We lease small stamping presses to workshops and keep them in repair ourselves.
Each press needs an air-driven feeder that moves sheet-metal strip into the die, one length for every press stroke.

1. It takes strip up to 150 mm wide and 2 mm thick. The setter adjusts the feed length, up to 140 mm, with hand tools and the feeder on the press.
2. With light strip it keeps up with 120 strokes a minute at every feed length. With 5 kg of strip hanging in the loop it makes 70.
3. With that 5 kg, the feed length repeats within 0.2 mm. The strip is held at every moment of the cycle.
4. The press supplies filtered, oiled air at 4.4 to 6.9 bar to a G1/4 port, and takes the exhaust from a G1/8 port. The only signal is a 10 mm air tube from the press's own 3/2 valve: pressure means feed, venting means return. Nothing on the feeder may be electric.
5. It sits on a flat ledge 280 mm deep, 64 mm below the strip line. The ledge has two M12 tapped holes on 188 mm centres, 15.5 mm in from its die-side edge.
6. It stays within 800 mm along the strip, 310 mm across and 120 mm above the ledge, and under 45 kg, so that two people can lift it.
7. Strip comes up from a loop in the floor. The entry must carry 400 N downward, from the loop or from a hand.
8. Strip arrives oily and carries fine scale. The press's guard covers the feeder.
9. Our fitters must be able to renew seals, bearings and other worn parts with hand tools and a bench press.
10. We need 300 a year. The maker is a general machine shop without foundry patterns, and one fitter builds and tests each feeder.

**Design reasoning**

### What half a second has to hold

At 120 strokes a minute a cycle lasts 0.5 s. Moving 140 mm out at 0.85 m/s and back at 0.75 m/s takes 0.16 + 0.19 = 0.35 s. Starting, landing and changing the clamps share the rest.

I estimate 7 kg for the slide, plus 5 kg of strip. Reaching 0.85 m/s within 15 mm takes 12 × 0.85² / (2 × 0.015) = 290 N. The hanging strip adds 49 N and friction about 60 N, so the feed needs 400 N.

The other load cases are 400 N on the entry, and the slide's return blow, which I put at 5 kN at 6.9 bar until it is measured.

### Choosing the layout

| Choice | Taken | Alternative | Why the alternative loses |
|---|---|---|---|
| Moving the strip | one clamp on a slide, one fixed | driven rolls | they need an indexing drive, and there is only air and one signal |
| Cylinder bore | 45 mm | 40 mm | it pulls π/4 × (40² − 25² − 8²) × 0.5 = 358 N at 5 bar, under the 400 N needed |
| Air to the slide | tube telescoping in the piston rod | hose | a hose flexes 7,200 times an hour at 120 strokes a minute |
| Setting the pitch | screw and three spacers | one long screw | at 140 mm its head would end 459 mm from the body, inside the outer entry roller |
| Guide rods | 24 mm | 20 mm | the end plate sags about 1.6 mm under the entry load, against 0.8 mm |

### A cylinder that always pulls

Supply air always acts on the rod side and pulls the slide toward the die. The valve only fills or vents the head side. With a 25 mm rod and an 8 mm control tube, the pull at 5 bar is π/4 × (45² − 25² − 8²) × 0.5 = 525 N. At 4.4 bar it is 462 N. The return has π/4 × (25² − 8²) × 0.5 = 220 N against about 60 N of friction, as the slide returns without strip; its speed still falls short, as the check shows.

The brass liner has a 49 mm waist in a 52 mm barrel, and supply air reaches the rod side along that gap.

### Landing without losing the strip

If the slide stopped dead from 0.85 m/s, the strip would carry 1.8 J into a grip of about 300 N and slide on by 6 mm. So a 40 mm nose on the piston enters a sealed dashpot for about the last 20 mm, and its air leaves through a 1.2 mm hole. At an estimated 0.2 m/s only 0.1 J is left, worth 0.3 mm in a dead stop. Two TPU collars soften that stop.

The return has no dashpot. A 3.2 mm supply orifice limits it to an estimated 0.75 m/s at 5 bar, so the buffer takes 0.5 × 7 × 0.75² = 2 J.

### Two clamps that hand over

Two 52 mm pistons lift the jaw against a fixed bridge. At 5 bar they give 2,010 N, less up to 424 N of springs and 90 N of friction: 1,500 N. With two faces and a friction of 0.1 on oily steel, that holds 300 N. At the full 525 N pull, the strip needs (525 − 49 − 60) × 5 / 12 + 49 = 222 N. Grooves across the jaw give the oil somewhere to go.

The fixed bar has two 40 mm pistons with supply air always on top. They press with 1,056 − 285 − 85 = 686 N and hold about 137 N, against 49 N of hanging strip. Control air underneath lifts the bar. Both clamps open 3 mm, which leaves 1 mm over the thickest strip. The bar's stems stand 151 mm apart inside, so 150 mm strip just passes.

### One signal, in the right order

The press's valve feeds both clamps and the pilot of a main valve in the body. At 5 bar, the head-side air holds the poppet on its vent seat with 157 N. With 29 N of spring and 10 N of friction, the 25 mm pilot needs 196 / 491 = 0.4 MPa, or 4 bar.

As pressure rises, I expect the jaw to grip at 1.1 bar and the bar to lift at 3.7. As it falls, the bar grips at 3 bar, the jaw lets go at 0.9 and the valve returns at 0.7. A 1 mm orifice delays the pilot further. A needle screw in the exhaust sets the feed speed.

### Any pitch from 1 to 140 mm

The M24 × 2 stop screw travels 61 mm. Each spacer is 26 mm long, so the ranges overlap. The striker's shank clamps the spacers; slackened, it lets them lift off. The 5 kN blow puts about 35 MPa on a spacer's end faces.

### Rods, end plate and entry

The outer roller lies 460 mm from the body. Its 400 N bends the two rods with 184 N m, or 184,000 / 2,694 = 68 MPa. The end plate also carries the stop. Between the rods, 5 kN gives 217 N m and 54 MPa at its weakest section, through the stop thread and the T-slot. Each rod passes 2.5 kN of the blow into the body, where two M10 set screws grip it; that grip is to be tested.

Strip passes over the outer roller and under the inner one, then between two guides that clamp anywhere along the T-slot.

### Pieces and how they are made

At 300 a year everything large is cut from bar or plate.

| Piece | Material | Process | What that asks of the shape |
|---|---|---|---|
| Body | C45 | milled, drilled, honed, ground | straight drillings with plugged ends; 20° lead-ins for O-rings |
| Slide block, end plate | C45 | milled | open recesses and slots |
| Clamp bar, jaw, bridge | tool steel O1 | milled, hardened, ground | flat working faces |
| Guide rods | hardened shaft steel | turned, ground, chromed | one diameter |
| Piston rod | 42CrMo4 | turned, ground, chromed | bored from both ends |
| Liner, valve cartridge, poppet, tube bush | brass C360 | turned | round steps |
| Gland | phosphor bronze | turned | seal grooves open to a boring tool |
| Tube head | aluminium 6061-T6 | turned, drilled | dashpot open at one end |
| Clamp pistons; jaw pistons | 42CrMo4; C45 | turned, nickelled | room for O-rings |
| Collars, buffer, bumper | TPU | turned | plain rings and a plug |
| Poppet seal | nitrile | moulded on the poppet | one small mould |
| Stop screw, striker | 42CrMo4 | turned | thread reliefs |
| Rollers; shafts | 16MnCr5; C45 | turned, hardened, ground | plain bores and journals |
| Brackets | S235, 5 mm | laser cut | flat, the same for both sides |

Standard seals, circlips and screws, sintered guide bushes, the push-in fitting and the lockable hand valve are bought.

### Air paths, building and repair

Air runs in drillings, round the liner, and through the control tube and the piston rod. There is no hose or cable on the feeder.

The fitter plugs the body, fits the clamp pistons from below and the valve from the die side, then the cylinder and the rods. The slide is built aside and pushed on, followed by the end plate, the entry and the clamp bar.

For repair, two M10 screws free the end plate, with the entry on it. One hexagon screw then frees the slide, and a circlip frees the gland. The tube head, valve cap and spool have threads for a puller.

### Check against the brief

| Need | Verdict |
|---|---|
| 1. Strip 150 × 2, feed to 140 mm | met: 1 + 61 + 3 × 26 = 140 mm of feed, set on the press with spanners and a tommy bar; the clamps open 3 mm, with 0.5 mm a side at the stems |
| 2. 120 strokes a minute | missed at the longest feeds: estimated 110 at 140 mm, 125 up to 110 mm, both at 5 bar; fewer at 4.4 |
| 2. 70 strokes with 5 kg | to be tested, at 4.4 bar too; estimated 80, throttled, but about 73 with the slower landing that the repeat needs |
| 3. Repeat within 0.2 mm | missed at some pitches: estimated slip 0.1 to 0.2 mm, but up to 0.7; the dashpot's bleed must become adjustable, to land 5 kg of strip at 0.12 m/s at every pitch: at 4.4 bar the jaw holds 0.2 × (2,010 × 4.4 / 5 − 424 − 90) = 251 N, and the slip is 0.5 × 5 × 0.12² / 251 = 0.14 mm. The last 20 mm then take up to 0.07 s longer, which costs about 7 of the 80 strokes a minute; light strip may still land at 0.2 m/s |
| 3. Strip always held | to be tested; at 5 bar the bar lifts only 0.3 bar before the valve shifts, and at 6.9 bar only the 1 mm orifice keeps that order; its delay has to be worked out against the time that the bar takes to lift |
| 4. Air, ports, no electrics | met: G1/4 in, G1/8 out, a push-in fitting for the 10 mm tube and no electric piece; on 4.4 bar the valve shifts at (138 + 39) / 491 = 0.36 MPa, or 3.6 bar |
| 5. Ledge, bolts, strip line | met: the bolt holes are on 188 mm centres, 15.5 mm from the die-side edge; the body is 250 mm long and 64 high, and the slide passes 1 mm above the ledge in front of it |
| 6. Size | met: 727 × 274 × 108 mm, within 800 × 310 × 120 |
| 6. Mass | about 37 kg by estimate; to be weighed |
| 7. 400 N on the entry | met: with the load in the middle, 68 MPa in the rods, 63 in the brackets, 53 in the shaft; with it all at one end of the rollers, 127 in one rod and 108 in one bracket, whose S235, the softest steel here, yields at 235 |
| 8. Oil and scale | wipers on the piston rod and at both ends of each guide bush, but only O-rings on the clamp bar's stems; life to be tested |
| 9. Repair by hand | missed at the clamps' stems, which run straight in the body and the slide block: their bores need bushes that a bench press can change; met elsewhere; the guide bushes' seats are bored right through, because past a 25 mm lip a drift would reach only the 0.5 mm chamfer of the old ones; the fitter gauges the depth of the new ones, 13.5 mm from the slide's end; the rest comes apart with hand tools |
| 10. 300 a year, no patterns, one fitter | no piece is cast; one fitter's time to build and test is to be tested |

The shortfall in speed can't stay: to save 60 / 110 − 60 / 120 = 0.045 s at 5 bar, the slide must return over 140 mm in 0.187 − 0.045 = 0.142 s, at about 1 m/s, and at least as fast at 4.4 bar. The buffer's energy grows with the square of the speed, to 0.5 × 7 × 1² = 3.5 J, and further at 6.9 bar, so supply orifice and buffer must both grow; their sizes, and the harder blow on the rods, are to be worked out for 4.4 to 6.9 bar.

The slide can pinch a hand, so the feeder depends on the press's guard. The setter has to open that guard, so a lockable hand valve comes in the box with each feeder. A fitter puts it in the press's air line, after the oiler and ahead of the branch to the feeder and the press's 3/2 valve. Shut and locked before the guard is opened, it vents both; both clamps then let go, so the strip has to be tied first.

The dashpot's bleed sits in the piston's nose, where no key reaches it; a way for its air past a screw within the setter's reach is to be worked out. The model that follows still lacks the adjustable bleed, the larger supply orifice and buffer, the stems' bushes and the hand valve, and it can't be released without them.

design.py (build123d, millimetres) builds the pieces and their assembly, and ends with product, the parts list, where each made piece names the folder of its shop programs. Its other words: bodies: what moves as one, the first standing still; joins: how the copies of a body hold; joints: a tree, each at 0 in the pose drawn; after: joints that move first; holds_by: the pair that keeps a setting, or hand, or load; stops: copies that meet at the end of a range; springs: their two ends; cables: drawn only; order: each copy with the way it comes from, and how far; show: about six seconds of the product at work; stands: false if it is held, hung or bolted down; mounted: what a wall, door or bench holds; comes_out: pulls right out; yearly: how many are made in a year; spec: the ratings, loads, sizes and flows of such a product; drives: what moves each axis; tools: tool points with their payload. Part 1 of 3:

FILE: design.py
"""Pneumatic two-gripper strip feeder: strip to 150 x 2, feed to 140.

X runs along the strip toward the entry rollers, from the body's rod-side face.
Turned pieces are built along their own Z; blocks keep the product's directions.
"""

import math
from collections import namedtuple

from build123d import *


PX, NX, PY, NY, PZ, NZ = (1, 0, 0), (-1, 0, 0), (0, 1, 0), (0, -1, 0), (0, 0, 1), (0, 0, -1)
SIDES = (-1, 1)
ON_BASE = (Align.CENTER, Align.CENTER, Align.MIN)
CUT = Mode.SUBTRACT

# ---- Fits and standards
SLIP, RUN, FLOAT = 0.05, 0.06, 0.1  # taken off the shaft: cartridges, plain bearings, pistons
PRESS, PRESS_SOFT = 0.04, 0.6  # interference in metal and in polyurethane
END_PLAY, LASER_PLAY = 0.2, 0.25
EDGE, LEAD_IN = 0.5, 1  # chamfers
DRILL_POINT = 140
Thread = namedtuple("Thread", "d pitch core")
M4, M5, M6 = Thread(4, 0.7, 3.3), Thread(5, 0.8, 4.2), Thread(6, 1, 5)
M8, M10, M12 = Thread(8, 1.25, 6.8), Thread(10, 1.5, 8.5), Thread(12, 1.75, 10.2)
M8_FINE, M10_FINE, M12_FINE = Thread(8, 1, 7), Thread(10, 1, 9), Thread(12, 1.5, 10.5)
M24_FINE, M28_FINE = Thread(24, 2, 22), Thread(28, 1.5, 26.5)
G18, G14 = Thread(9.73, 0.907, 8.8), Thread(13.16, 1.337, 11.8)  # ISO 228 G1/8 and G1/4
GROOVE = {1.5: (1.2, 2.1), 2: (1.65, 2.7), 2.5: (2.05, 3.3)}  # O-ring cord: depth, width; at rest, squeezed 18%
SLIDING_GROOVE = {2: (1.75, 2.7), 2.5: (2.2, 3.3)}  # on the clamps' short strokes, squeezed 12%
RING_GRIP = 0.5  # a free O-ring is so much over its bore; it is drawn unsqueezed
Seal = namedtuple("Seal", "inner outer width groove")  # a bought profile seal: the diameters that it lies between, its width and its groove's
LIP_GRIP, WIPER_GRIP = 0.25, 0.4  # a free lip stands so far into its face
Circlip = namedtuple("Circlip", "bore groove t width margin")  # DIN 472
CLIP_PLAY = 0.15
BYPASS_DEPTH, BYPASS_RAMP = 0.5, 1.2  # a bore is relieved where an O-ring has to pass a cross hole
RING_LEAD, RING_LEAD_ANGLE = 0.6, 20  # an O-ring's lead-in to ISO 3601-2, deeper than its squeeze; polished after milling, with its edges rounded
RING_LEAD_L = RING_LEAD / math.tan(math.radians(RING_LEAD_ANGLE))
# A hole is drilled d x depth along way from each spot, tapped to length, and countersunk to mouth.
Hole = namedtuple("Hole", "name way spots d depth thread length mouth flat", defaults=(None, 0, 0, False))

# ---- Ratings
FEED, CLAMP_GAP, WORK_BAR, MOST_BAR = 140, 3, 5, 6.9

# ---- Body
BODY_L, BODY_W, BODY_H, BODY_EDGE = 250, 220, 64, 1
DIE_X, SIDE_Y, AXIS_Z = -BODY_L, BODY_W / 2, BODY_H / 2
MOUNT_X, MOUNT_Y, MOUNT_D = -234.5, 94, 13.5  # for M12 bolts
BRACKET_HOLES_X, GUARD_X, BLANK_X, TOP_HOLE_Y = (-191.5, -165), -62, -79.5, 92
BLANK_L, BLANK_SINK = 8, 1

# ---- Guide rods
ROD_D, ROD_Y, SPAN = 24, 87, 266
ROD_IN_BODY, ROD_IN_PLATE = 66, 9
PLATE_SCREW_L, ROD_THREAD_L, ROD_DRILL_L = 40, 23, 28  # an M10 draws the end plate against each rod's end
ROD_L = ROD_IN_BODY + SPAN + ROD_IN_PLATE
ROD_SCREWS = ((-44, 20), (-15, 10))  # x and length of the set screws
FLAT_X, FLAT_L, FLAT_DEPTH = -30, 44, 1  # under the set screws
FLAT_Z = AXIS_Z + ROD_D / 2 - FLAT_DEPTH
COLLAR_D, COLLAR_T = 44, 9

# ---- Slide
SLIDE_X, SLIDE_L, SLIDE_W, SLIDE_BOTTOM, SLIDE_CORNER = 39, 63, 212, 1, 25
SLIDE_TOP, SLIDE_MID = BODY_H + CLAMP_GAP, SLIDE_X + SLIDE_L / 2
AHEAD = SLIDE_X - COLLAR_T  # the pitch as set
RECESS_W, RECESS_Z = 156, 55
BRIDGE_T, BRIDGE_EDGE, BRIDGE_SCREW_X, BRIDGE_SCREW_Y, BRIDGE_SCREW_L = 15, 0.8, 18.5, 87, 16
BRIDGE_BORE_D, BRIDGE_BORE_DEPTH, BRIDGE_BORE_R, BRIDGE_HOLE_D = 19, 10.5, 1, 11
LABEL = (30, 96, 0.2)
BUSH_D, BUSH_L, BUSH_WIPER = 28, 36, Seal(ROD_D, 32, 4, 4)  # short, so that they do not bind when a load bends the rods
SLIDE_POCKET, SLIDE_POCKET_R = (48, 54), 10  # under each jaw piston

# ---- Feed cylinder
BARREL_D, CYLINDER_D, PISTON_ROD_D, CYLINDER_CORD = 52, 45, 25, 2.5
BARREL_CLIP = Circlip(BARREL_D, 55, 2, 4.7, 4)
HEAD_X, HEAD_L = DIE_X + BARREL_CLIP.margin + BARREL_CLIP.t, 63.5
HEAD_SEALS, HEAD_GROOVE, HEAD_GROOVE_D, HEAD_PORT, HEAD_PORT_D, HEAD_PULLER = (8, 54), (12, 51), 48, 18, 6, (9, 11.5)
CUSHION_D, CUSHION_L, CUSHION_LEAD, DASHPOT_D, DASHPOT_L, CUSHION_SEAL_AT = 40, 30, 3, 41, 28, 57.5
BLEED_R, BLEED_D, BLEED_AT, BLEED_ORIFICE_D = 15, 3, 28, 1.2
TUBE_D, TUBE_BORE, TUBE_L, TUBE_SEAT = 8, 6, 170, 14
TUBE_ROOM_D, TUBE_ROOM_L, TUBE_BUSH_D, TUBE_BUSH_L, TUBE_BUSH_BORE = 14, 158, 18, 12, 8.4
GLAND_L, GLAND_NOSE_D, GLAND_NOSE_L, GLAND_BORE, ROD_SEAL_AT, ROD_WIPER_AT, WIPER_MOUTH_D = 13, 38, 5, 25.4, 2.5, 11, 29.3
GLAND_X, LINER_X = -BARREL_CLIP.margin - BARREL_CLIP.t - GLAND_L, HEAD_X + HEAD_L
LINER_L, LINER_WAIST_D, LINER_LAND, LINER_REAR_LAND = GLAND_X - LINER_X - END_PLAY, 49, (7.5, 13.5), 2.5
LINER_SEAL, LINER_PORTS, LINER_PORT_D = sum(LINER_LAND) / 2, (3, LINER_L - 4.5), 3.5
PISTON_L, PISTON_LAND_D, PISTON_SEAL_AT, PISTON_RING_AT = 13, 44.2, CUSHION_L + 2, CUSHION_L + 7
PISTON_SEAL, PISTON_RING, ROD_SEAL, ROD_WIPER = Seal(37, CYLINDER_D, 2.8, 3), Seal(41.7, 44.8, 4, 4.2), Seal(PISTON_ROD_D, 32, 4.5, 5), Seal(PISTON_ROD_D, 33, 4.5, 5)
CUSHION_SEAL, TUBE_SEAL = Seal(CUSHION_D, 46, 3.5, 4), Seal(TUBE_D, 11.1, 1.8, 2)
PISTON_BACK, BUMPER_D, BUMPER_T = CUSHION_L + PISTON_L, 40, 3
OVERRUN = 2  # at the longest pitch the bumper stays clear of the gland while the buffer gives
PISTON_X = GLAND_X - OVERRUN - (FEED - AHEAD) - BUMPER_T - PISTON_BACK
SHOULDER, SPIGOT_D, SPIGOT_L, SPIGOT_CORD = SLIDE_X - PISTON_X, 20, 47, 2
PISTON_ROD_L, SPIGOT_SEAL, SPIGOT_THREAD_L = SHOULDER + SPIGOT_L, SHOULDER + 8, 18
SPIGOT_PORT, SPIGOT_PORT_D, SPIGOT_GROOVE_D, SPIGOT_GROOVE_W = SHOULDER + 26, 5, 17, 8
ROD_AF, ROD_FLATS_L = 22, 8  # for a spanner, on the end that never enters the wiper

# ---- Moving clamp
JAW_L, JAW_W, JAW_T = 52, RECESS_W - 2, BODY_H - RECESS_Z
JAW_HOLE_D, JAW_SINK_D, JAW_SINK, JAW_SINK_R, JAW_SCREW_L = 6.6, 13, 4.5, 0.5, 16  # the screws have play, so that each piston finds its bore
JAW_GROOVES, JAW_GROOVE_PITCH, JAW_GROOVE_D, JAW_GROOVE_DEPTH = 11, 4, 3, 0.7
JAW_PISTON_D, JAW_PISTON_Y, JAW_BORE_Z, JAW_PISTON_Z, JAW_SEAL_Z, JAW_CORD = 52, 41, 37, 39, 46, 2.5
JAW_STEM_D, JAW_STEM_Z, JAW_STEM_SEAL_Z, STEM_CORD, JAW_THREAD_L, JAW_DRILL_L = 12, 7, 30.5, 2, 13, 15
JAW_POCKET_Z, SPANNER_PITCH, SPANNER_HOLE = 27, 30, 4
WINDOW_D, WINDOW_H, JAW_WINDOW_Y = 30, 4, 20  # undercuts that open a bore into the passage beside it
Spring = namedtuple("Spring", "wire outer coils free fitted")
JAW_SPRING = Spring(2.5, 20, 3.5, 27, JAW_POCKET_Z - JAW_STEM_Z)
SEAT_WASHER, SEAT_SCREW_L = (6.6, 22, 2), 12

# ---- Fixed clamp
CLAMP_X, CLAMP_Y, BAR_L, BAR_W, BAR_T, BAR_HOLE_D = -117.5, 83.5, 45, 218, 15, 12.3
BAR_Z, STUD_TOP, STUD_THREAD_L, STUD_SLOT = BODY_H + CLAMP_GAP, 108, 26, (2, 2.5)
SPACER_WASHER = (12.5, 24, 6)
CLAMP_D, CLAMP_STEP, CLAMP_TOP, CLAMP_HEAD, CLAMP_CORD = 40, 23, 50, (25, 39), 2.5
CLAMP_BOSS_D, CLAMP_STEM_D, CLAMP_STEM_SEAL_Z = 22, 16, 57  # the widest strip has 1 of play between the stems
CLAMP_SEAL_Z = sum(CLAMP_HEAD) / 2
CLAMP_CLIP = Circlip(42, 44.5, 1.75, 4.1, 2.25)
RETAINER_Z, RETAINER_T, RETAINER_CORD = CLAMP_CLIP.margin + CLAMP_CLIP.t, 8, 2.5
CLAMP_POCKET_D, CLAMP_SPRING_Z, CLAMP_WINDOW_X = 17, 8, CLAMP_X + 12.5
CLAMP_SPRING = Spring(2, 16, 5, 33, 24)

# ---- Main valve, with places as depths from the die-side face, and in the cartridge from its outer end
VALVE_Y, VALVE_Z, VALVE_D, VALVE_DEPTH, VALVE_CORD, VALVE_TRAVEL = 62, 40, 32, 56, 2, 3
CHAMBER_DEPTH, CHAMBER_THREAD_L, SEAT_LEAD = 79, 11, 0.8
VALVE_CLIP = Circlip(VALVE_D, 33.7, 1.2, 3.2, 2.6)
CAP_AT, CAP_L, CAP_BOSS_D, CAP_BOSS_L, VALVE_PULLER = VALVE_CLIP.margin + VALVE_CLIP.t, 7, 14, 3.5, (6.5, 8)
CARTRIDGE_AT = CAP_AT + CAP_L + END_PLAY
CARTRIDGE_SHOULDER, CARTRIDGE_L, CARTRIDGE_RELIEF = VALVE_DEPTH - CARTRIDGE_AT, 55, 2.5
NECK_D, NECK_L, PILOT_SLOT_W, CARTRIDGE_SEALS = 29, 5, 4, (8, 18.5, 42)
BREATHER_GROOVE, BREATHER_PORT, BREATHER_PORT_D = (11, 16), 15, 1.5
VENT_GROOVE, VENT_GROOVE_D, VENT_PORT, VENT_PORT_D = (21.5, 39), 26, 36.8, 4
SEAT_D, SEAT_LIP_D, SEAT_LIP_L, STEM_GUIDE_END = 19, 21, 1, 34.5
PILOT_D, PILOT_HEAD, PILOT_NOSE_D, PILOT_NOSE_L, SPOOL_SLOT_W, SPOOL_STEM_D, SPRING_ROOM_D = 25, (3, 10.5), 12, 2, 1.5, 8, 17
PILOT_SEAL, PILOT_SEAL_AT = Seal(19, PILOT_D, 3.25, 3.5), 5
VALVE_SPRING = Spring(1.3, 16, 3.5, 29, 16)
PILOT_FLOOR, SPRING_FLOOR = BREATHER_GROOVE[1], PILOT_HEAD[1] + VALVE_SPRING.fitted  # the pilot piston never reaches its floor
POPPET_HUB_D, POPPET_D, POPPET_T, POPPET_STUD_L, STEM_THREAD_L, STEM_DRILL_L = 12, SEAT_LIP_D, 5, 9, 11, 13
JACKET_D, JACKET_T, BUTTON_D, SEAT_SQUEEZE, BUTTON_SQUEEZE = 23, 2, 7, 0.3, 0.3
POPPET_AT, JACKET_L = CARTRIDGE_L - SEAT_SQUEEZE, POPPET_T + 2 * JACKET_T
PAD_BORE, PAD_SLOT_W = 11, 2  # the rubber ring that stops the spool, slotted so that it traps no air
PAD_END = CHAMBER_DEPTH - VALVE_TRAVEL - CARTRIDGE_AT - POPPET_AT
BUTTON_END = PAD_END + BUTTON_SQUEEZE

# ---- Ports and air drillings
INLET_X, INLET_Z, PORT_THREAD_L, PORT_DEPTH = -161.5, 28, 12, 16
CLAMP_AIR_X, CLAMP_AIR_Z = -88.5, 46
CONTROL_X, CONTROL_Z = -197.5, 50
INSERT_X, INSERT_Y = -184, -CLAMP_Y - 2  # set out so that the widest strip passes beside the fitting's corners
INSERT_D, INSERT_L, INSERT_MOUTH_D, INSERT_CLIP = 32, 20, 14, VALVE_CLIP
INSERT_TOP = BODY_H - INSERT_CLIP.margin - INSERT_CLIP.t
INSERT_Z, SUMP_D, SUMP_Z, INSERT_CORD, INSERT_SEAL_Z = INSERT_TOP - INSERT_L, 28, 36, 2, 56.8
INSERT_FLAT_TOP, INSERT_THREAD_L = 54, 11
FITTING_AF, FITTING_HEX_L, FITTING_D, FITTING_L, FITTING_THREAD_L, FITTING_TUBE_D = 17, 12, 17, 21, 8, 10
COLLET_D, COLLET_T, COLLET_LIFT, COLLET_SHANK_D = 21, 2.5, 1.5, 13
LOCK_SCREW_OUT, LOCK_HEAD_D, LOCK_RING, LOCK_RING_D = 19, 10, (8.5, 10), 8.6
LOCK_COLLAR_D, LOCK_COLLAR, LOCK_SEAL, LOCK_CORD, LOCK_RELIEF = 12, (18, 23), 20.9, 1.5, 1.5
LOCK_THREAD_END, LOCK_SCREW_L, LOCK_PIN_D = 30, 56, 7
INSERT_FLAT = INSERT_X - CONTROL_X - LOCK_PIN_D / 2 - FLOAT
SOCKET_AF, SOCKET_DEPTH, SOCKET_DRILL_L = 5, 5, 6.5
SPEED_X, SPEED_Z, SPEED_SCREW_OUT = -215, 47, 27
NEEDLE_SEAT_Y, NEEDLE_SEAT_D, NEEDLE_D, NEEDLE_TIP_D, NEEDLE_CONE_L = 87, 5, 6, 3.5, 7.5
SPEED_THREAD_L, NEEDLE_LIFT, THIN_NUT_M10 = 38, 2, (16, 5)  # at this lift the slide feeds at up to 0.85 m/s
NEEDLE_SHUT = NEEDLE_CONE_L * (NEEDLE_SEAT_D - NEEDLE_TIP_D) / (NEEDLE_D - NEEDLE_TIP_D)
SPEED_SCREW_L = SIDE_Y + SPEED_SCREW_OUT - NEEDLE_SEAT_Y - NEEDLE_LIFT + NEEDLE_SHUT
GALLERY_YS, GALLERY_Z, GALLERY_L = (-76, 72), 16.5, 120
RETURN_X, PILOT_X, EXHAUST_Y, EXHAUST_Z = -177, -236.5, 91, 22
PILOT_FEED_D, PILOT_FEED_Z, DELAY_D, BREATHER_X, BREATHER_D, ORIFICE_D = 4, 23.5, 1, -225.5, 3, 3.2
PLUG_L, PLUG_SINK = 8, 0.5

# ---- End plate and stop
PLATE_T, PLATE_BOTTOM, PLATE_TOP = 30, 10, 62
PLATE_MID = SPAN + PLATE_T / 2
PLATE_HOLE_D = 11
SLOT_W, SLOT_DEPTH, TEE_W, TEE_H = 8.5, 5, 15, 9.5
TEE_TOP = PLATE_TOP - SLOT_DEPTH
BOSS_AF, BOSS_L = 32, 19
BOSS_PILOT_L, BOSS_THREAD_L, BOSS_SEAL = SLIDE_L - SPIGOT_L - EDGE, 16, -7
BUFFER_D, BUFFER_L, SPACER_D, SPACER_L, SPACERS = 21, 22, 20, 26, 3
PLUG_IN_D, PLUG_IN_L, BARB, BARB_D, BARB_GROOVE_D = 12, 11, (8, 10), 13.4, 13.8
SPACER_BORE, STRIKER_IN, STRIKER_EDGE, TOMMY_D, TOMMY_AT, TOMMY_DEPTH, CENTRE_D = 10.2, 20, 0.25, 5, 8, 12, 4
BUFFER_X = SLIDE_X + SLIDE_L + BOSS_L
STRIKER_X, STRIKER_L = BUFFER_X + BUFFER_L, (1 + SPACERS) * SPACER_L + STRIKER_IN
SPACERS_X = [STRIKER_X + (1 + k) * SPACER_L for k in range(SPACERS)]
STOP_X, STOP_L, STOP_AF, STOP_HEAD_L = SPACERS_X[-1] + SPACER_L, 90, 27, 12
STOP_THREAD_L, STOP_BORE = 22, 11  # hollow, for the striker's shank when the spacers are off
STOP_BACK = FEED - AHEAD - SPACERS * SPACER_L  # as far out as the longest pitch asks
STOP_NUT = (36, 12)
RELIEF_W = 3  # at the end of a thread
LIMIT_AT, LIMIT_W = SPAN + PLATE_T + STOP_NUT[1] - STOP_X - STOP_BACK, 1.5  # a groove that comes out of the lock nut beyond that pitch

# ---- Edge guides
GUIDE_YS, GUIDE_D, GUIDE_H, GUIDE_CAP_D, GUIDE_CAP_T, GUIDE_POST_D, GUIDE_HOLE_D = (-51, 45), 25, 17, 23, 4.5, 16, 8.5
GUIDE_ROLLER_H, GUIDE_ROLLER_Z, GUIDE_SCREW_L = GUIDE_H - GUIDE_CAP_T - 2 * END_PLAY, PLATE_TOP + END_PLAY, 30
GUIDE_WAIST_D, GUIDE_WAIST_W, GUIDE_WAIST_R = 20, 6, 1
GUIDE_WAIST_Z = BODY_H - 0.6 - GUIDE_ROLLER_Z  # it starts just under the strip line, and takes the strip's edge lying or lifted
SLOT_NUT = (TEE_W - 0.5, 22, TEE_H - 1)

# ---- Entry rollers; the bracket is measured from its screw
BRACKET_T, ARM_W, ARM_HOLE_D, BRACKET_SCREW_L = 5, 25, 9, 20
WASHER_M8, SPRING_WASHER_M8, SPRING_WASHER_M12 = (8.4, 16, 1.6), (8.1, 14.8, 2), (12.2, 21.1, 2.5)  # DIN 127 is drawn flat and unsplit
INNER_ROLLER, INNER_R, OUTER_ROLLER, OUTER_R = (98, 53), 20, (179, 20), 17
NECK_X, NECK_R, KNEE_X, KNEE_R, SHAFT_HOLE_D = 73, 8, 107, 60, 12.5
BRACKET_Y, NOTCH_W = SIDE_Y - BRACKET_T, ARM_W + LASER_PLAY
SHAFT_D, SHAFT_END_L, ROLLER_D, ROLLER_L, ROLLERS, ROLLER_SPACER_D = 16, 19.5, 24, 50, 3, 20
ROLLER_PITCH = ROLLER_L + END_PLAY
ROLLER_SPACER_L = BRACKET_Y - ROLLERS * ROLLER_PITCH / 2 - END_PLAY
ROLLER_AXES = [(PLATE_MID + x, AXIS_Z + z) for x, z in (INNER_ROLLER, OUTER_ROLLER)]
ROLLER_YS = [(k - (ROLLERS - 1) / 2) * ROLLER_PITCH for k in range(ROLLERS)]

# ---- Holes of the body
MOUNT_HOLES = Hole("mounting holes", NZ, [(MOUNT_X, s * MOUNT_Y, BODY_H) for s in SIDES], MOUNT_D, BODY_H + 1, mouth=MOUNT_D + 2 * EDGE)
POPPET_CHAMBER = Hole("poppet chamber", PX, [(DIE_X + VALVE_DEPTH, VALVE_Y, VALVE_Z)], M28_FINE.core, CHAMBER_DEPTH - VALVE_DEPTH, M28_FINE, CHAMBER_THREAD_L, M28_FINE.d, True)
ORIFICES = [
    # It holds the returning slide to 0.75 m/s at 5 bar, which the buffer can take
    Hole("supply seat", PX, [(DIE_X + CHAMBER_DEPTH, VALVE_Y, VALVE_Z)], ORIFICE_D, 8, mouth=ORIFICE_D + EDGE),
    # It makes the pilot lag behind the clamps
    Hole("delay orifice", PZ, [(PILOT_X, GALLERY_YS[1], PILOT_FEED_Z)], DELAY_D, 5.5),
]
BODY_HOLES = [
    Hole("holes for solenoid bracket and guard", NZ, [*((x, TOP_HOLE_Y, BODY_H) for x in BRACKET_HOLES_X), *((GUARD_X, s * TOP_HOLE_Y, BODY_H) for s in SIDES)], M8.core, 14, M8, 11, 10.5),
    Hole("blanked guard holes", NZ, [(BLANK_X, s * TOP_HOLE_Y, BODY_H) for s in SIDES], M10.core, 14, M10, 11.5, 13),
    Hole("set screws of the guide rods", NZ, [(x, s * ROD_Y, BODY_H) for x, _ in ROD_SCREWS for s in SIDES], M10.core, 32, M10, 29, 13),
    Hole("sump of the insert", NZ, [(INSERT_X, INSERT_Y, BODY_H)], SUMP_D, BODY_H - SUMP_Z, flat=True),
    Hole("control air to the near gallery", NZ, [(INSERT_X, GALLERY_YS[0], BODY_H)], M8.core, BODY_H - GALLERY_Z),
    Hole("supply port", PY, [(INLET_X, -SIDE_Y, INLET_Z)], G14.core, PORT_DEPTH, G14, PORT_THREAD_L, 16),  # G1/4
    Hole("supply to the liner", PY, [(INLET_X, -SIDE_Y, INLET_Z)], M10.core, 90),
    Hole("control air to the tube head", PY, [(CONTROL_X, -SIDE_Y, CONTROL_Z)], M10_FINE.core, 99, M10_FINE, 13),
    Hole("supply to the near clamp", PY, [(CLAMP_AIR_X, -SIDE_Y, CLAMP_AIR_Z)], M10_FINE.core, 95, M10_FINE, 12, 12),
    Hole("second supply port", NY, [(INLET_X, SIDE_Y, VALVE_Z)], G14.core, PORT_DEPTH, G14, PORT_THREAD_L, 16),  # G1/4
    Hole("supply to the valve", NY, [(INLET_X, SIDE_Y, VALVE_Z)], M10.core, 90),
    Hole("far clamp and far gallery", NY, [(CLAMP_AIR_X, SIDE_Y, CLAMP_AIR_Z), (CONTROL_X, SIDE_Y, GALLERY_Z)], M10_FINE.core, 95, M10_FINE, 12, 12),
    Hole("valve to the head side", NY, [(RETURN_X, SIDE_Y, VALVE_Z)], M10_FINE.core, 90, M10_FINE, 12, 12),
    Hole("breather of the pilot piston", NY, [(BREATHER_X, SIDE_Y, VALVE_Z)], BREATHER_D, 33),
    Hole("speed screw", NY, [(SPEED_X, SIDE_Y, SPEED_Z)], M10.core, SIDE_Y - NEEDLE_SEAT_Y, M10, 15, 11, True),
    Hole("needle seat", NY, [(SPEED_X, SIDE_Y, SPEED_Z)], NEEDLE_SEAT_D, 37),
    Hole("exhaust port", NY, [(SPEED_X, SIDE_Y, EXHAUST_Z)], G18.core, SIDE_Y - EXHAUST_Y + 3, G18, 9, 11),  # G1/8
    Hole("control galleries", PX, [(DIE_X, y, GALLERY_Z) for y in GALLERY_YS], M12_FINE.core, GALLERY_L, M12_FINE, 12, 13),
    Hole("plug of the pilot drilling", PZ, [(PILOT_X, GALLERY_YS[1], 0)], M8_FINE.core, GALLERY_Z + 2, M8_FINE, 10, 9),
    Hole("control air to the pilot", PZ, [(PILOT_X, GALLERY_YS[1], 0)], PILOT_FEED_D, PILOT_FEED_Z),
    Hole("exhaust from the needle", PZ, [(SPEED_X, EXHAUST_Y, 0)], M8_FINE.core, SPEED_Z, M8_FINE, 11, 9),
]
BODY_SEATS = [  # bored or reamed
    *(Hole("barrel", way, [(x, 0, AXIS_Z)], BARREL_D, BODY_L / 2 + 1, mouth=BARREL_D + 2 * LEAD_IN, flat=True) for x, way in ((DIE_X, PX), (0, NX))),
    Hole("valve bore", PX, [(DIE_X, VALVE_Y, VALVE_Z)], VALVE_D, VALVE_DEPTH, mouth=VALVE_D + 2 * EDGE, flat=True),
    Hole("seat of the lock screw", PY, [(CONTROL_X, -SIDE_Y, CONTROL_Z)], LOCK_COLLAR_D, LOCK_COLLAR[1] - LOCK_SCREW_OUT, mouth=LOCK_COLLAR_D + 2 * EDGE, flat=True),
    Hole("guide rod seats", NX, [(0, s * ROD_Y, AXIS_Z) for s in SIDES], ROD_D, ROD_IN_BODY, mouth=ROD_D + 2 * EDGE, flat=True),
    Hole("insert bore", NZ, [(INSERT_X, INSERT_Y, BODY_H)], INSERT_D, BODY_H - INSERT_Z + END_PLAY, mouth=INSERT_D + 2 * EDGE, flat=True),
    Hole("retainer seats", PZ, [(CLAMP_X, s * CLAMP_Y, 0) for s in SIDES], CLAMP_CLIP.bore, CLAMP_STEP, mouth=CLAMP_CLIP.bore + 2 * EDGE, flat=True),
    Hole("clamp bores", PZ, [(CLAMP_X, s * CLAMP_Y, CLAMP_STEP) for s in SIDES], CLAMP_D, CLAMP_TOP - CLAMP_STEP, mouth=CLAMP_D + 2 * SEAT_LEAD, flat=True),
    Hole("stem guides", PZ, [(CLAMP_X, s * CLAMP_Y, CLAMP_TOP) for s in SIDES], CLAMP_STEM_D, BODY_H - CLAMP_TOP + EDGE, mouth=CLAMP_STEM_D + 2 * EDGE, flat=True),
]
BODY_CLIPS = [  # the circlip, the mouth of its bore, the way in
    (BARREL_CLIP, (DIE_X, 0, AXIS_Z), PX),
    (BARREL_CLIP, (0, 0, AXIS_Z), NX),
    (VALVE_CLIP, (DIE_X, VALVE_Y, VALVE_Z), PX),
    (INSERT_CLIP, (INSERT_X, INSERT_Y, BODY_H), NZ),
    *((CLAMP_CLIP, (CLAMP_X, s * CLAMP_Y, 0), PZ) for s in SIDES),
]
BODY_LEAD_INS = [  # the same, and the depth at which the cone starts: behind each circlip's groove, and in the barrel's mouths
    *((clip, at, way, LEAD_IN - RING_LEAD) for clip, at, way in BODY_CLIPS if clip == BARREL_CLIP),
    *((clip, at, way, clip.margin + clip.t + CLIP_PLAY) for clip, at, way in BODY_CLIPS),
]
BODY_BYPASSES = [  # the bore, the middle and the width of its relief, the way in
    *((BARREL_D, (x, 0, AXIS_Z), 10, way) for x, way in ((CONTROL_X, PX), (INLET_X, PX), (CLAMP_AIR_X, NX))),
    *((VALVE_D, (x, VALVE_Y, VALVE_Z), d + EDGE, PX) for x, d in ((PILOT_X, DELAY_D), (BREATHER_X, BREATHER_D), (SPEED_X, NEEDLE_SEAT_D))),
]

# ---- Holes of the slide's pieces, from the middle of the slide
BRIDGE_SCREWS = [(a * BRIDGE_SCREW_X, b * BRIDGE_SCREW_Y) for a in SIDES for b in SIDES]
SLIDE_HOLES = [
    Hole("bridge screws", NZ, [(x, y, SLIDE_TOP) for x, y in BRIDGE_SCREWS], M10.core, 17, M10, 14, 11),
]
SLIDE_SEATS = [
    Hole("jaw piston bores", NZ, [(0, s * JAW_PISTON_Y, RECESS_Z) for s in SIDES], JAW_PISTON_D, RECESS_Z - JAW_BORE_Z, mouth=JAW_PISTON_D + 2 * LEAD_IN, flat=True),
    Hole("stem guides", NZ, [(0, s * JAW_PISTON_Y, JAW_BORE_Z) for s in SIDES], JAW_STEM_D, JAW_BORE_Z - JAW_POCKET_Z + 1, mouth=JAW_STEM_D + 2 * EDGE),
    *(Hole("wiper seats", way, [(-way[0] * SLIDE_L / 2, s * ROD_Y, AXIS_Z) for s in SIDES], BUSH_WIPER.outer, BUSH_WIPER.groove, mouth=BUSH_WIPER.outer + 2 * EDGE, flat=True) for way in (PX, NX)),
    Hole("bush seats", NX, [(SLIDE_L / 2 - BUSH_WIPER.groove, s * ROD_Y, AXIS_Z) for s in SIDES], BUSH_D, SLIDE_L, mouth=BUSH_D + 2 * EDGE),  # right through, so that a drift reaches the old bush
    Hole("spigot bore", NX, [(SLIDE_L / 2, 0, AXIS_Z)], SPIGOT_D, SLIDE_L + 1, mouth=SPIGOT_D + 2 * EDGE),
]
BRIDGE_HOLES = Hole("screw holes", NZ, [(x, y, BRIDGE_T) for x, y in BRIDGE_SCREWS], BRIDGE_HOLE_D, BRIDGE_T + 1)
BRIDGE_BORES = Hole("counterbores", NZ, BRIDGE_HOLES.spots, BRIDGE_BORE_D, BRIDGE_BORE_DEPTH, mouth=BRIDGE_BORE_D + 2 * EDGE, flat=True)
JAW_HOLES = Hole("screw holes", NZ, [(0, s * JAW_PISTON_Y, JAW_T) for s in SIDES], JAW_HOLE_D, JAW_T + 1)
JAW_BORES = Hole("counterbores", NZ, JAW_HOLES.spots, JAW_SINK_D, JAW_SINK, mouth=JAW_SINK_D + 2 * EDGE, flat=True)
SPANNER_HOLES = [Hole("holes for a pin spanner", NZ, [(s * SPANNER_PITCH / 2, 0, RECESS_Z) for s in SIDES], SPANNER_HOLE, SPANNER_HOLE)]
BAR_HOLES = [Hole("stud holes", NZ, [(0, s * CLAMP_Y, BAR_T) for s in SIDES], BAR_HOLE_D, BAR_T + 1, mouth=BAR_HOLE_D + 2 * EDGE)]

# ---- Holes of the end plate, from its middle, and of the small pieces
PLATE_HOLES = [
    Hole("stop screw", PX, [(-PLATE_T / 2, 0, AXIS_Z)], M24_FINE.core, PLATE_T + 7, M24_FINE, PLATE_T + 4, 25),
    Hole("plate screws", NX, [(PLATE_T / 2, s * ROD_Y, AXIS_Z) for s in SIDES], PLATE_HOLE_D, PLATE_T - ROD_IN_PLATE + 1),
    *(Hole("bracket screw", (0, -s, 0), [(0, s * BRACKET_Y, AXIS_Z)], M8.core, 19.5, M8, 17, 9) for s in SIDES),
]
PLATE_SEATS = [Hole("guide rod seats", PX, [(-PLATE_T / 2, s * ROD_Y, AXIS_Z) for s in SIDES], ROD_D, ROD_IN_PLATE, mouth=ROD_D + 2 * EDGE, flat=True)]
TOMMY_HOLE = Hole("tommy hole", NX, [(SPACER_D / 2, 0, TOMMY_AT)], TOMMY_D, TOMMY_DEPTH)
SLOT_NUT_HOLE = Hole("guide screw", NZ, [(0, 0, SLOT_NUT[2])], M8.core, SLOT_NUT[2] + 5, M8, SLOT_NUT[2] + 2.5, 9)


def radial(name, outer_d, z, d, depth, ways=(PX, NX, PY, NY)):
    """Cross holes into a round piece."""
    return [Hole(name, w, [(-w[0] * outer_d / 2, -w[1] * outer_d / 2, z)], d, depth) for w in ways]


LINER_HOLES = [h for z in LINER_PORTS for h in radial("air port", LINER_WAIST_D, z, LINER_PORT_D, 4)]
HEAD_HOLES = radial("control port", HEAD_GROOVE_D, HEAD_PORT, HEAD_PORT_D, HEAD_GROOVE_D / 2, (PX, NX))
SPIGOT_HOLES = radial("clamp port", SPIGOT_GROOVE_D, SPIGOT_PORT, SPIGOT_PORT_D, 6, (PY, NY))
BLEED_HOLES = [Hole("bleed", PZ, [(BLEED_R, 0, 0)], BLEED_D, BLEED_AT + 1), *radial("bleed orifice", CUSHION_D, BLEED_AT, BLEED_ORIFICE_D, CUSHION_D / 2 - BLEED_R, (NX,))]
CARTRIDGE_HOLES = radial("breather port", NECK_D, BREATHER_PORT, BREATHER_PORT_D, 3) + radial("vent port", VENT_GROOVE_D, VENT_PORT, VENT_PORT_D, 5.5)


# ---- Features
def disc(d, z0, z1, mode=Mode.ADD):
    """A round step on the Z axis."""
    with Locations((0, 0, min(z0, z1))):
        Cylinder(d / 2, abs(z1 - z0), align=ON_BASE, mode=mode)


def revolved(points, mode=Mode.ADD, on=Plane.XY):
    """A half section of (radius, height) points, turned about the plane's normal."""
    with BuildSketch(Plane(on.origin, on.x_dir, -on.y_dir), mode=Mode.PRIVATE) as section:
        Polygon(*points, align=None)
    revolve(section.sketch, Axis(on.origin, on.z_dir), mode=mode)


def groove(d0, d1, z0, z1):
    """A ring-shaped cut between two diameters."""
    revolved([(d0 / 2, z0), (d1 / 2, z0), (d1 / 2, z1), (d0 / 2, z1)], CUT)


def seal_groove(d, cord, z, table=GROOVE):
    """An O-ring's groove in a piece that seals in a bore of d."""
    depth, width = table[cord]
    groove(d - 2 * depth, d + 1, z - width / 2, z + width / 2)


def housing(seal, z):
    """A profile seal's groove, from z on."""
    groove(seal.inner, seal.outer, z, z + seal.groove)


def thread_relief(thread, z0, z1):
    groove(relief_d(thread), thread.d + 1, z0, z1)


def relief_d(thread):
    return round(thread.d - 1.5 * thread.pitch, 1)


def relieved_mouth(d, z, way, length):
    """Widens a bore's mouth as far as its ports go, so that a profile seal passes them untouched."""
    wide = d / 2 + BYPASS_DEPTH
    revolved([(0, 0), (wide, 0), (wide, length), (d / 2, length + BYPASS_RAMP), (0, length + BYPASS_RAMP)], CUT, Plane((0, 0, z), z_dir=way))


def bevel(part, size, *rims):
    """Chamfers the round edges that are given as (diameter, z)."""
    circles = part.edges().filter_by(GeomType.CIRCLE)
    chamfer([e for e in circles for d, z in rims if abs(2 * e.radius - d) < 0.001 and (e.arc_center - Vector(0, 0, z)).length < 0.001], size)


def point_length(d):
    return d / 2 / math.tan(math.radians(DRILL_POINT / 2))


def countersink(at, way, mouth):
    revolved([(0, 0), (mouth / 2, 0), (0, mouth / 2)], CUT, Plane(at, z_dir=way))


def drill(*holes):
    """Cuts each hole with its thread, drill point and countersink."""
    for hole in holes:
        r = hole.d / 2
        first = hole.thread.d / 2 if hole.thread else r
        mouth = [(hole.mouth / 2, 0), (first, hole.mouth / 2 - first)] if hole.mouth else [(first, -1)]
        thread = [(first, hole.length), (r, hole.length)] if hole.thread else []
        tip = hole.depth + (0 if hole.flat else point_length(hole.d))
        for spot in hole.spots:
            revolved([(0, mouth[0][1]), *mouth, *thread, (r, hole.depth), (0, tip)], CUT, Plane(spot, z_dir=hole.way))


def centre_hole(z, way, d, depth, thread=None, length=0, mouth=0, flat=False):
    drill(Hole("centre hole", way, [(0, 0, z)], d, depth, thread, length, mouth, flat))


def screw_hole(z, way, thread, length, depth):
    centre_hole(z, way, thread.core, depth, thread, length, thread.d + 2 * EDGE)


def hexagon(af, z0, z1, mode=Mode.ADD):
    with BuildSketch(Plane.XY.offset(z0), mode=Mode.PRIVATE) as outline:
        RegularPolygon(af / 2, 6, major_radius=False)
    extrude(outline.sketch, z1 - z0, mode=mode)


def hexagon_head(af, z0, z1, both=False):
    """A hexagon whose corners are turned off at 30 degrees at z1, or at both ends."""
    hexagon(af, z0, z1)
    inner, outer = af / 2 - 0.2, af * 0.6
    drop = (outer - inner) * math.tan(math.radians(30))
    for z, way in ((z1, -1), (z0, 1))[:1 + both]:
        revolved([(inner, z), (outer, z), (outer, z + way * drop)], CUT)


def block(length, width, z0, z1, mode=Mode.ADD):
    with Locations((0, 0, z0)):
        Box(length, width, z1 - z0, align=ON_BASE, mode=mode)


# ---- Body and feed cylinder
def make_body():
    with BuildPart() as body:
        Box(BODY_L, BODY_W, BODY_H, align=(Align.MAX, Align.CENTER, Align.MIN))
        chamfer(body.edges().filter_by(Axis.Z), BODY_EDGE)
        chamfer(body.edges().filter_by(Plane.XY), BODY_EDGE)
        drill(*BODY_SEATS, *BODY_HOLES, MOUNT_HOLES, POPPET_CHAMBER, *ORIFICES)
        for clip, at, way in BODY_CLIPS:
            with Locations(Plane(at, z_dir=way).offset(clip.margin)):
                Cylinder(clip.groove / 2, clip.t + CLIP_PLAY, align=ON_BASE, mode=CUT)
        for clip, at, way, depth in BODY_LEAD_INS:
            with Locations(Plane(at, z_dir=way).offset(depth)):
                Cone(clip.bore / 2 + RING_LEAD, clip.bore / 2, RING_LEAD_L, align=ON_BASE, mode=CUT)
        for d, middle, width, way in BODY_BYPASSES:
            half = [(d / 2 + BYPASS_DEPTH, width / 2), (d / 2 - BYPASS_DEPTH, width / 2 + 2 * BYPASS_RAMP), (0, width / 2 + 2 * BYPASS_RAMP)]
            revolved([*half, *((r, -z) for r, z in reversed(half))], CUT, Plane(middle, z_dir=way))
        # Supply air gets above the clamp pistons through an undercut in each bore
        with Locations([(CLAMP_WINDOW_X, s * CLAMP_Y, CLAMP_AIR_Z) for s in SIDES]):
            Cylinder(WINDOW_D / 2, WINDOW_H, mode=CUT)
    return body.part


def make_liner():
    """Supply air flows along its waist to the rod side; the neck leads to the head side. Its bore is honed last."""
    land, rear = BARREL_D - SLIP, LINER_L - LINER_REAR_LAND
    with BuildPart() as liner:
        disc(LINER_WAIST_D, 0, LINER_L)
        disc(land, *LINER_LAND)
        disc(land, rear, LINER_L)
        disc(CYLINDER_D, 0, LINER_L, CUT)
        bevel(liner, EDGE, (land, LINER_LAND[0]), (land, LINER_L), (CYLINDER_D, 0))
        relieved_mouth(CYLINDER_D, LINER_L, NZ, LINER_L - LINER_PORTS[1] + LINER_PORT_D / 2 + EDGE)
        seal_groove(BARREL_D, CYLINDER_CORD, LINER_SEAL)
        drill(*LINER_HOLES)
    return liner.part


def make_tube_head():
    """Carries the control tube, and is the dashpot that the piston's nose enters for the last 22 mm of the feed."""
    d, floor = BARREL_D - SLIP, HEAD_L - DASHPOT_L
    with BuildPart() as head:
        disc(d, 0, HEAD_L)
        bevel(head, EDGE, (d, 0), (d, HEAD_L))
        groove(HEAD_GROOVE_D, BARREL_D, *HEAD_GROOVE)
        for z in HEAD_SEALS:
            seal_groove(BARREL_D, CYLINDER_CORD, z)
        centre_hole(HEAD_L, NZ, DASHPOT_D, DASHPOT_L, mouth=DASHPOT_D + 2 * EDGE, flat=True)
        housing(CUSHION_SEAL, CUSHION_SEAL_AT)
        centre_hole(floor, NZ, TUBE_D, TUBE_SEAT, mouth=TUBE_D + 2 * EDGE, flat=True)
        centre_hole(floor, NZ, TUBE_BORE, floor - HEAD_PORT + 1)
        screw_hole(0, PZ, M6, *HEAD_PULLER)
        drill(*HEAD_HOLES)
    return head.part


def make_control_tube():
    """Pressed square into the head, and slender enough to follow the piston."""
    d = TUBE_D + PRESS
    with BuildPart() as tube:
        disc(d, 0, TUBE_L)
        disc(TUBE_BORE, 0, TUBE_L, CUT)
        bevel(tube, EDGE, (d, 0), (d, TUBE_L))
    return tube.part


def make_piston_rod():
    """The air that its nose traps in the dashpot leaves by the bleed, and slows the slide to about 0.2 m/s before the collars."""
    nose, rod, spigot = CUSHION_D - RUN, PISTON_ROD_D - RUN, SPIGOT_D - SLIP
    with BuildPart() as piston:
        revolved([(0, 0), (nose / 2 - LEAD_IN, 0), (nose / 2, CUSHION_LEAD), (nose / 2, CUSHION_L), (0, CUSHION_L)])
        disc(PISTON_LAND_D, CUSHION_L, PISTON_BACK)
        disc(rod, PISTON_BACK, SHOULDER)
        disc(spigot, SHOULDER, PISTON_ROD_L)
        bevel(piston, EDGE, (PISTON_LAND_D, CUSHION_L), (PISTON_LAND_D, PISTON_BACK), (rod, SHOULDER))
        bevel(piston, LEAD_IN, (spigot, PISTON_ROD_L))
        housing(PISTON_SEAL, PISTON_SEAL_AT)
        housing(PISTON_RING, PISTON_RING_AT)
        seal_groove(SPIGOT_D, SPIGOT_CORD, SPIGOT_SEAL)
        groove(SPIGOT_GROOVE_D, SPIGOT_D, SPIGOT_PORT - SPIGOT_GROOVE_W / 2, SPIGOT_PORT + SPIGOT_GROOVE_W / 2)
        with Locations([(0, s * (ROD_AF + ROD_FLATS_L) / 2, SHOULDER - ROD_FLATS_L / 2) for s in SIDES]):
            Box(PISTON_ROD_D, ROD_FLATS_L, ROD_FLATS_L, mode=CUT)
        screw_hole(PISTON_ROD_L, NZ, M12_FINE, SPIGOT_THREAD_L, PISTON_ROD_L - TUBE_ROOM_L + 2)
        centre_hole(0, PZ, TUBE_ROOM_D, TUBE_ROOM_L)
        centre_hole(0, PZ, TUBE_BUSH_D, TUBE_BUSH_L, mouth=TUBE_BUSH_D + 2 * EDGE, flat=True)
        drill(*SPIGOT_HOLES, *BLEED_HOLES)
    return piston.part


def make_tube_bush():
    """Carries the control tube's seal; the tube touches nothing else in the rod."""
    d = TUBE_BUSH_D + PRESS
    with BuildPart() as bush:
        disc(d, 0, TUBE_BUSH_L)
        disc(TUBE_BUSH_BORE, 0, TUBE_BUSH_L, CUT)
        bevel(bush, EDGE, (d, 0), (d, TUBE_BUSH_L), (TUBE_BUSH_BORE, TUBE_BUSH_L))
        bevel(bush, LEAD_IN, (TUBE_BUSH_BORE, 0))
        housing(TUBE_SEAL, (TUBE_BUSH_L - TUBE_SEAL.groove) / 2)
    return bush.part


def make_piston_bumper():
    """Meets the gland if the stop is set beyond the longest pitch."""
    bore = PISTON_ROD_D - RUN - PRESS_SOFT
    with BuildPart() as bumper:
        add(sleeve(bore, BUMPER_D, BUMPER_T))
        bevel(bumper, EDGE, (bore, 0), (BUMPER_D, 0))
    return bumper.part


def make_gland():
    """Its bore clears the rod, which only the slide and the piston's ring guide."""
    d, length = BARREL_D - SLIP, GLAND_L + GLAND_NOSE_L
    with BuildPart() as gland:
        disc(d, 0, GLAND_L)
        disc(GLAND_NOSE_D, GLAND_L, length)
        disc(GLAND_BORE, 0, length, CUT)
        disc(WIPER_MOUTH_D, ROD_WIPER_AT + ROD_WIPER.groove, length, CUT)
        bevel(gland, EDGE, (d, 0), (d, GLAND_L), (GLAND_NOSE_D, length), (GLAND_BORE, 0), (WIPER_MOUTH_D, length))
        seal_groove(BARREL_D, CYLINDER_CORD, GLAND_L / 2)
        housing(ROD_SEAL, ROD_SEAL_AT)
        housing(ROD_WIPER, ROD_WIPER_AT)
    return gland.part


# ---- Valve and ports
def make_valve_cartridge():
    """Screwed tight against its shoulder by the slot in its neck; the lip at its inner end is the vent seat.

    Its three seals part control air, the breather behind the pilot piston, the throttled exhaust and the head side.
    """
    d, thread_end = VALVE_D - SLIP, CARTRIDGE_L - SEAT_LIP_L
    with BuildPart() as cartridge:
        disc(NECK_D, 0, NECK_L)
        disc(d, NECK_L, CARTRIDGE_SHOULDER)
        disc(M28_FINE.d, CARTRIDGE_SHOULDER, thread_end)
        disc(SEAT_LIP_D, thread_end, CARTRIDGE_L)
        disc(PILOT_D, 0, PILOT_FLOOR, CUT)
        disc(SPRING_ROOM_D, 0, SPRING_FLOOR, CUT)
        disc(SPOOL_STEM_D, 0, CARTRIDGE_L, CUT)
        disc(SEAT_D, STEM_GUIDE_END, CARTRIDGE_L, CUT)
        bevel(cartridge, EDGE, (d, NECK_L), (d, CARTRIDGE_SHOULDER), (SPOOL_STEM_D, SPRING_FLOOR))
        bevel(cartridge, LEAD_IN, (M28_FINE.d, thread_end))
        bevel(cartridge, EDGE / 2, (SEAT_D, CARTRIDGE_L), (SEAT_LIP_D, CARTRIDGE_L))
        relieved_mouth(PILOT_D, 0, PZ, PILOT_HEAD[0] + END_PLAY)
        thread_relief(M28_FINE, CARTRIDGE_SHOULDER, CARTRIDGE_SHOULDER + CARTRIDGE_RELIEF)
        groove(NECK_D, VALVE_D, *BREATHER_GROOVE)
        groove(VENT_GROOVE_D, VALVE_D, *VENT_GROOVE)
        block(VALVE_D, PILOT_SLOT_W, 0, PILOT_HEAD[0], CUT)
        for z in CARTRIDGE_SEALS:
            seal_groove(VALVE_D, VALVE_CORD, z)
        drill(*CARTRIDGE_HOLES)
    return cartridge.part


def make_valve_cap():
    d = VALVE_D - SLIP
    with BuildPart() as cap:
        disc(d, 0, CAP_L)
        disc(CAP_BOSS_D, -CAP_BOSS_L, 0)
        bevel(cap, EDGE, (d, 0), (d, CAP_L), (CAP_BOSS_D, -CAP_BOSS_L))
        seal_groove(VALVE_D, VALVE_CORD, CAP_L / 2)
        screw_hole(-CAP_BOSS_L, PZ, M5, *VALVE_PULLER)
    return cap.part


def make_valve_spool():
    """The pilot piston and the poppet's stem. An M5 puller in its nose draws the whole unscrewed cartridge."""
    head, stem, nose = PILOT_D - FLOAT, SPOOL_STEM_D - RUN, PILOT_HEAD[0] - PILOT_NOSE_L
    with BuildPart() as spool:
        disc(PILOT_NOSE_D, nose, PILOT_HEAD[0])
        disc(head, *PILOT_HEAD)
        disc(stem, PILOT_HEAD[1], POPPET_AT)
        bevel(spool, EDGE, (PILOT_NOSE_D, nose), *((head, z) for z in PILOT_HEAD), (stem, POPPET_AT))
        housing(PILOT_SEAL, PILOT_SEAL_AT)
        screw_hole(nose, PZ, M5, *VALVE_PULLER)
        screw_hole(POPPET_AT, NZ, M4, STEM_THREAD_L, STEM_DRILL_L)
        block(PILOT_NOSE_D, SPOOL_SLOT_W, nose, nose + SPOOL_SLOT_W, CUT)
    return spool.part


def make_poppet():
    with BuildPart() as poppet:
        disc(M4.d, -POPPET_STUD_L, 0)
        disc(POPPET_HUB_D, 0, JACKET_T)
        disc(POPPET_D, JACKET_T, JACKET_T + POPPET_T)
        bevel(poppet, EDGE, (M4.d, -POPPET_STUD_L))
        thread_relief(M4, -RELIEF_W / 2, 0)
    return poppet.part


def make_poppet_seal():
    """Bonded round the poppet: its face shuts the vent seat, its button the supply seat. Neither slides.

    The ring round the button lands on the chamber's floor and takes the spool's blow.
    """
    with BuildPart() as jacket:
        disc(JACKET_D, 0, JACKET_L)
        disc(POPPET_D, JACKET_L, PAD_END)
        disc(PAD_BORE, JACKET_L, PAD_END, CUT)
        bevel(jacket, EDGE, (JACKET_D, JACKET_L), (POPPET_D, PAD_END), (PAD_BORE, PAD_END))
        block(JACKET_D, PAD_SLOT_W, JACKET_L, PAD_END, CUT)
        disc(BUTTON_D, JACKET_L, BUTTON_END)
        bevel(jacket, EDGE, (BUTTON_D, BUTTON_END))
        add(make_poppet(), mode=CUT)
    return jacket.part


def make_port_insert():
    """A circlip holds it down all round. Its flat lies against the lock screw's pin, and leads control air up to the cross drilling."""
    d = INSERT_D - 2 * FLOAT
    with BuildPart() as insert:
        disc(d, 0, INSERT_L)
        bevel(insert, EDGE, (d, 0), (d, INSERT_L))
        seal_groove(INSERT_D, INSERT_CORD, INSERT_SEAL_Z - INSERT_Z)
        centre_hole(INSERT_L, NZ, G14.core, INSERT_L, G14, INSERT_THREAD_L, INSERT_MOUTH_D)  # G1/4
        with Locations((-INSERT_FLAT, 0, 0)):
            Box(INSERT_D, INSERT_D, INSERT_FLAT_TOP - INSERT_Z, align=(Align.MAX, Align.CENTER, Align.MIN), mode=CUT)
    return insert.part


def screw_socket():
    """The hexagon socket for a 5 mm key, with room for the chips under it."""
    centre_hole(0, PZ, SOCKET_AF, SOCKET_DRILL_L)
    hexagon(SOCKET_AF + FLOAT, 0, SOCKET_DEPTH, CUT)

def make_lock_screw():
    """Its pin keeps the insert from turning; its collar is drawn tight, and seals the control drilling."""
    with BuildPart() as screw:
        disc(LOCK_HEAD_D, 0, LOCK_COLLAR[0])
        disc(LOCK_COLLAR_D - SLIP, *LOCK_COLLAR)
        disc(M10_FINE.d, LOCK_COLLAR[1], LOCK_THREAD_END)
        disc(LOCK_PIN_D, LOCK_THREAD_END, LOCK_SCREW_L)
        bevel(screw, LEAD_IN, (LOCK_HEAD_D, 0), (M10_FINE.d, LOCK_THREAD_END), (LOCK_PIN_D, LOCK_SCREW_L))
        groove(M10_FINE.d - LOCK_RELIEF, LOCK_COLLAR_D, LOCK_COLLAR[1], LOCK_COLLAR[1] + LOCK_RELIEF)
        groove(LOCK_RING_D, LOCK_COLLAR_D, *LOCK_RING)
        seal_groove(LOCK_COLLAR_D, LOCK_CORD, LOCK_SEAL)
        screw_socket()
    return screw.part


def make_speed_screw():
    cone = SPEED_SCREW_L - NEEDLE_CONE_L
    with BuildPart() as screw:
        disc(M10.d, 0, SPEED_THREAD_L)
        bevel(screw, LEAD_IN, (M10.d, 0), (M10.d, SPEED_THREAD_L))
        disc(NEEDLE_D, SPEED_THREAD_L, cone)
        with Locations((0, 0, cone)):
            Cone(NEEDLE_D / 2, NEEDLE_TIP_D / 2, NEEDLE_CONE_L, align=ON_BASE)
        screw_socket()
    return screw.part


# ---- Fixed clamp
def make_clamp_piston():
    head, stem = CLAMP_D - FLOAT, CLAMP_STEM_D - RUN
    slot_w, slot_depth = STUD_SLOT
    with BuildPart() as piston:
        disc(head, *CLAMP_HEAD)
        disc(CLAMP_BOSS_D, CLAMP_HEAD[1], CLAMP_TOP)
        disc(stem, CLAMP_TOP, BAR_Z)
        disc(M12.d, BAR_Z, STUD_TOP)
        bevel(piston, EDGE, *((head, z) for z in CLAMP_HEAD), (CLAMP_BOSS_D, CLAMP_TOP))
        bevel(piston, LEAD_IN, (M12.d, STUD_TOP))
        seal_groove(CLAMP_D, CLAMP_CORD, CLAMP_SEAL_Z, SLIDING_GROOVE)
        seal_groove(CLAMP_STEM_D, STEM_CORD, CLAMP_STEM_SEAL_Z, SLIDING_GROOVE)
        disc(CLAMP_POCKET_D, CLAMP_HEAD[0], CLAMP_SPRING_Z + CLAMP_SPRING.fitted, CUT)
        block(CLAMP_STEM_D, slot_w, STUD_TOP - slot_depth, STUD_TOP, CUT)
    return piston.part


def make_retainer():
    d = CLAMP_CLIP.bore - SLIP
    with BuildPart() as retainer:
        disc(d, 0, RETAINER_T)
        bevel(retainer, EDGE, (d, 0), (d, RETAINER_T))
        seal_groove(CLAMP_CLIP.bore, RETAINER_CORD, RETAINER_T / 2)
        disc(CLAMP_POCKET_D, CLAMP_SPRING_Z - RETAINER_Z, RETAINER_T, CUT)
    return retainer.part


def make_clamp_bar():
    with BuildPart() as bar:
        block(BAR_L, BAR_W, 0, BAR_T)
        chamfer(bar.edges().filter_by(Plane.XY), EDGE)
        drill(*BAR_HOLES)
        for s in SIDES:  # clear of the fillet at the stem's shoulder
            countersink((0, s * CLAMP_Y, 0), PZ, BAR_HOLE_D + 2 * EDGE)
    return bar.part


def sleeve(bore, d, length, edge=0):
    with BuildPart() as ring:
        disc(d, 0, length)
        disc(bore, 0, length, CUT)
        if edge:
            bevel(ring, edge, (d, 0), (d, length), (bore, 0), (bore, length))
    return ring.part


def make_spacer_washer():
    return sleeve(*SPACER_WASHER, EDGE)


def coil(spring):  # drawn as the room that it takes
    return sleeve(spring.outer - 2 * spring.wire, spring.outer, spring.fitted)


def make_clamp_spring():
    return coil(CLAMP_SPRING)


def make_jaw_spring():
    return coil(JAW_SPRING)


def make_valve_spring():
    return coil(VALVE_SPRING)


# ---- Slide and moving clamp
def make_guide_rod():
    d = ROD_D - RUN
    with BuildPart() as rod:
        disc(d, 0, ROD_L)
        bevel(rod, LEAD_IN, (d, 0), (d, ROD_L))
        with Locations((AXIS_Z - FLAT_Z, 0, ROD_IN_BODY + FLAT_X)):
            Box(ROD_D, ROD_D, FLAT_L, align=(Align.MAX, Align.CENTER, Align.CENTER), mode=CUT)
        screw_hole(ROD_L, NZ, M10, ROD_THREAD_L, ROD_DRILL_L)
    return rod.part


def make_bumper_collar():
    return sleeve(ROD_D - RUN - PRESS_SOFT, COLLAR_D, COLLAR_T, EDGE)


def make_slide_block():
    with BuildPart() as slide:
        block(SLIDE_L, SLIDE_W, SLIDE_BOTTOM, SLIDE_TOP)
        chamfer(slide.edges().filter_by(Axis.X).group_by(Axis.Z)[0], SLIDE_CORNER)
        chamfer(slide.edges().filter_by(Plane.YZ).filter_by_position(Axis.Z, SLIDE_BOTTOM, BODY_H), EDGE)
        chamfer(slide.faces().sort_by(Axis.Z)[-1].edges(), EDGE)
        block(SLIDE_L, RECESS_W, RECESS_Z, SLIDE_TOP, CUT)
        mouths = slide.edges().filter_by(Plane.YZ).filter_by_position(Axis.Y, -RECESS_W / 2, RECESS_W / 2)
        chamfer(mouths.filter_by_position(Axis.Z, RECESS_Z, BODY_H), EDGE)
        with BuildSketch(Plane.XY.offset(JAW_POCKET_Z)):
            with Locations([(0, s * JAW_PISTON_Y) for s in SIDES]):
                RectangleRounded(*SLIDE_POCKET, SLIDE_POCKET_R)
        extrude(amount=-JAW_POCKET_Z, mode=CUT)
        chamfer([edge for rim in slide.faces().sort_by(Axis.Z)[0].inner_wires() for edge in rim.edges()], EDGE)
        drill(*SLIDE_SEATS, *SLIDE_HOLES)
        countersink((-SLIDE_L / 2, 0, AXIS_Z), PX, SPIGOT_D + 2 * EDGE)
        # Control air gets from the spigot under the pistons through an undercut in each bore
        with Locations([(0, s * JAW_WINDOW_Y, JAW_BORE_Z) for s in SIDES]):
            Cylinder(WINDOW_D / 2, WINDOW_H, align=ON_BASE, mode=CUT)
    return slide.part
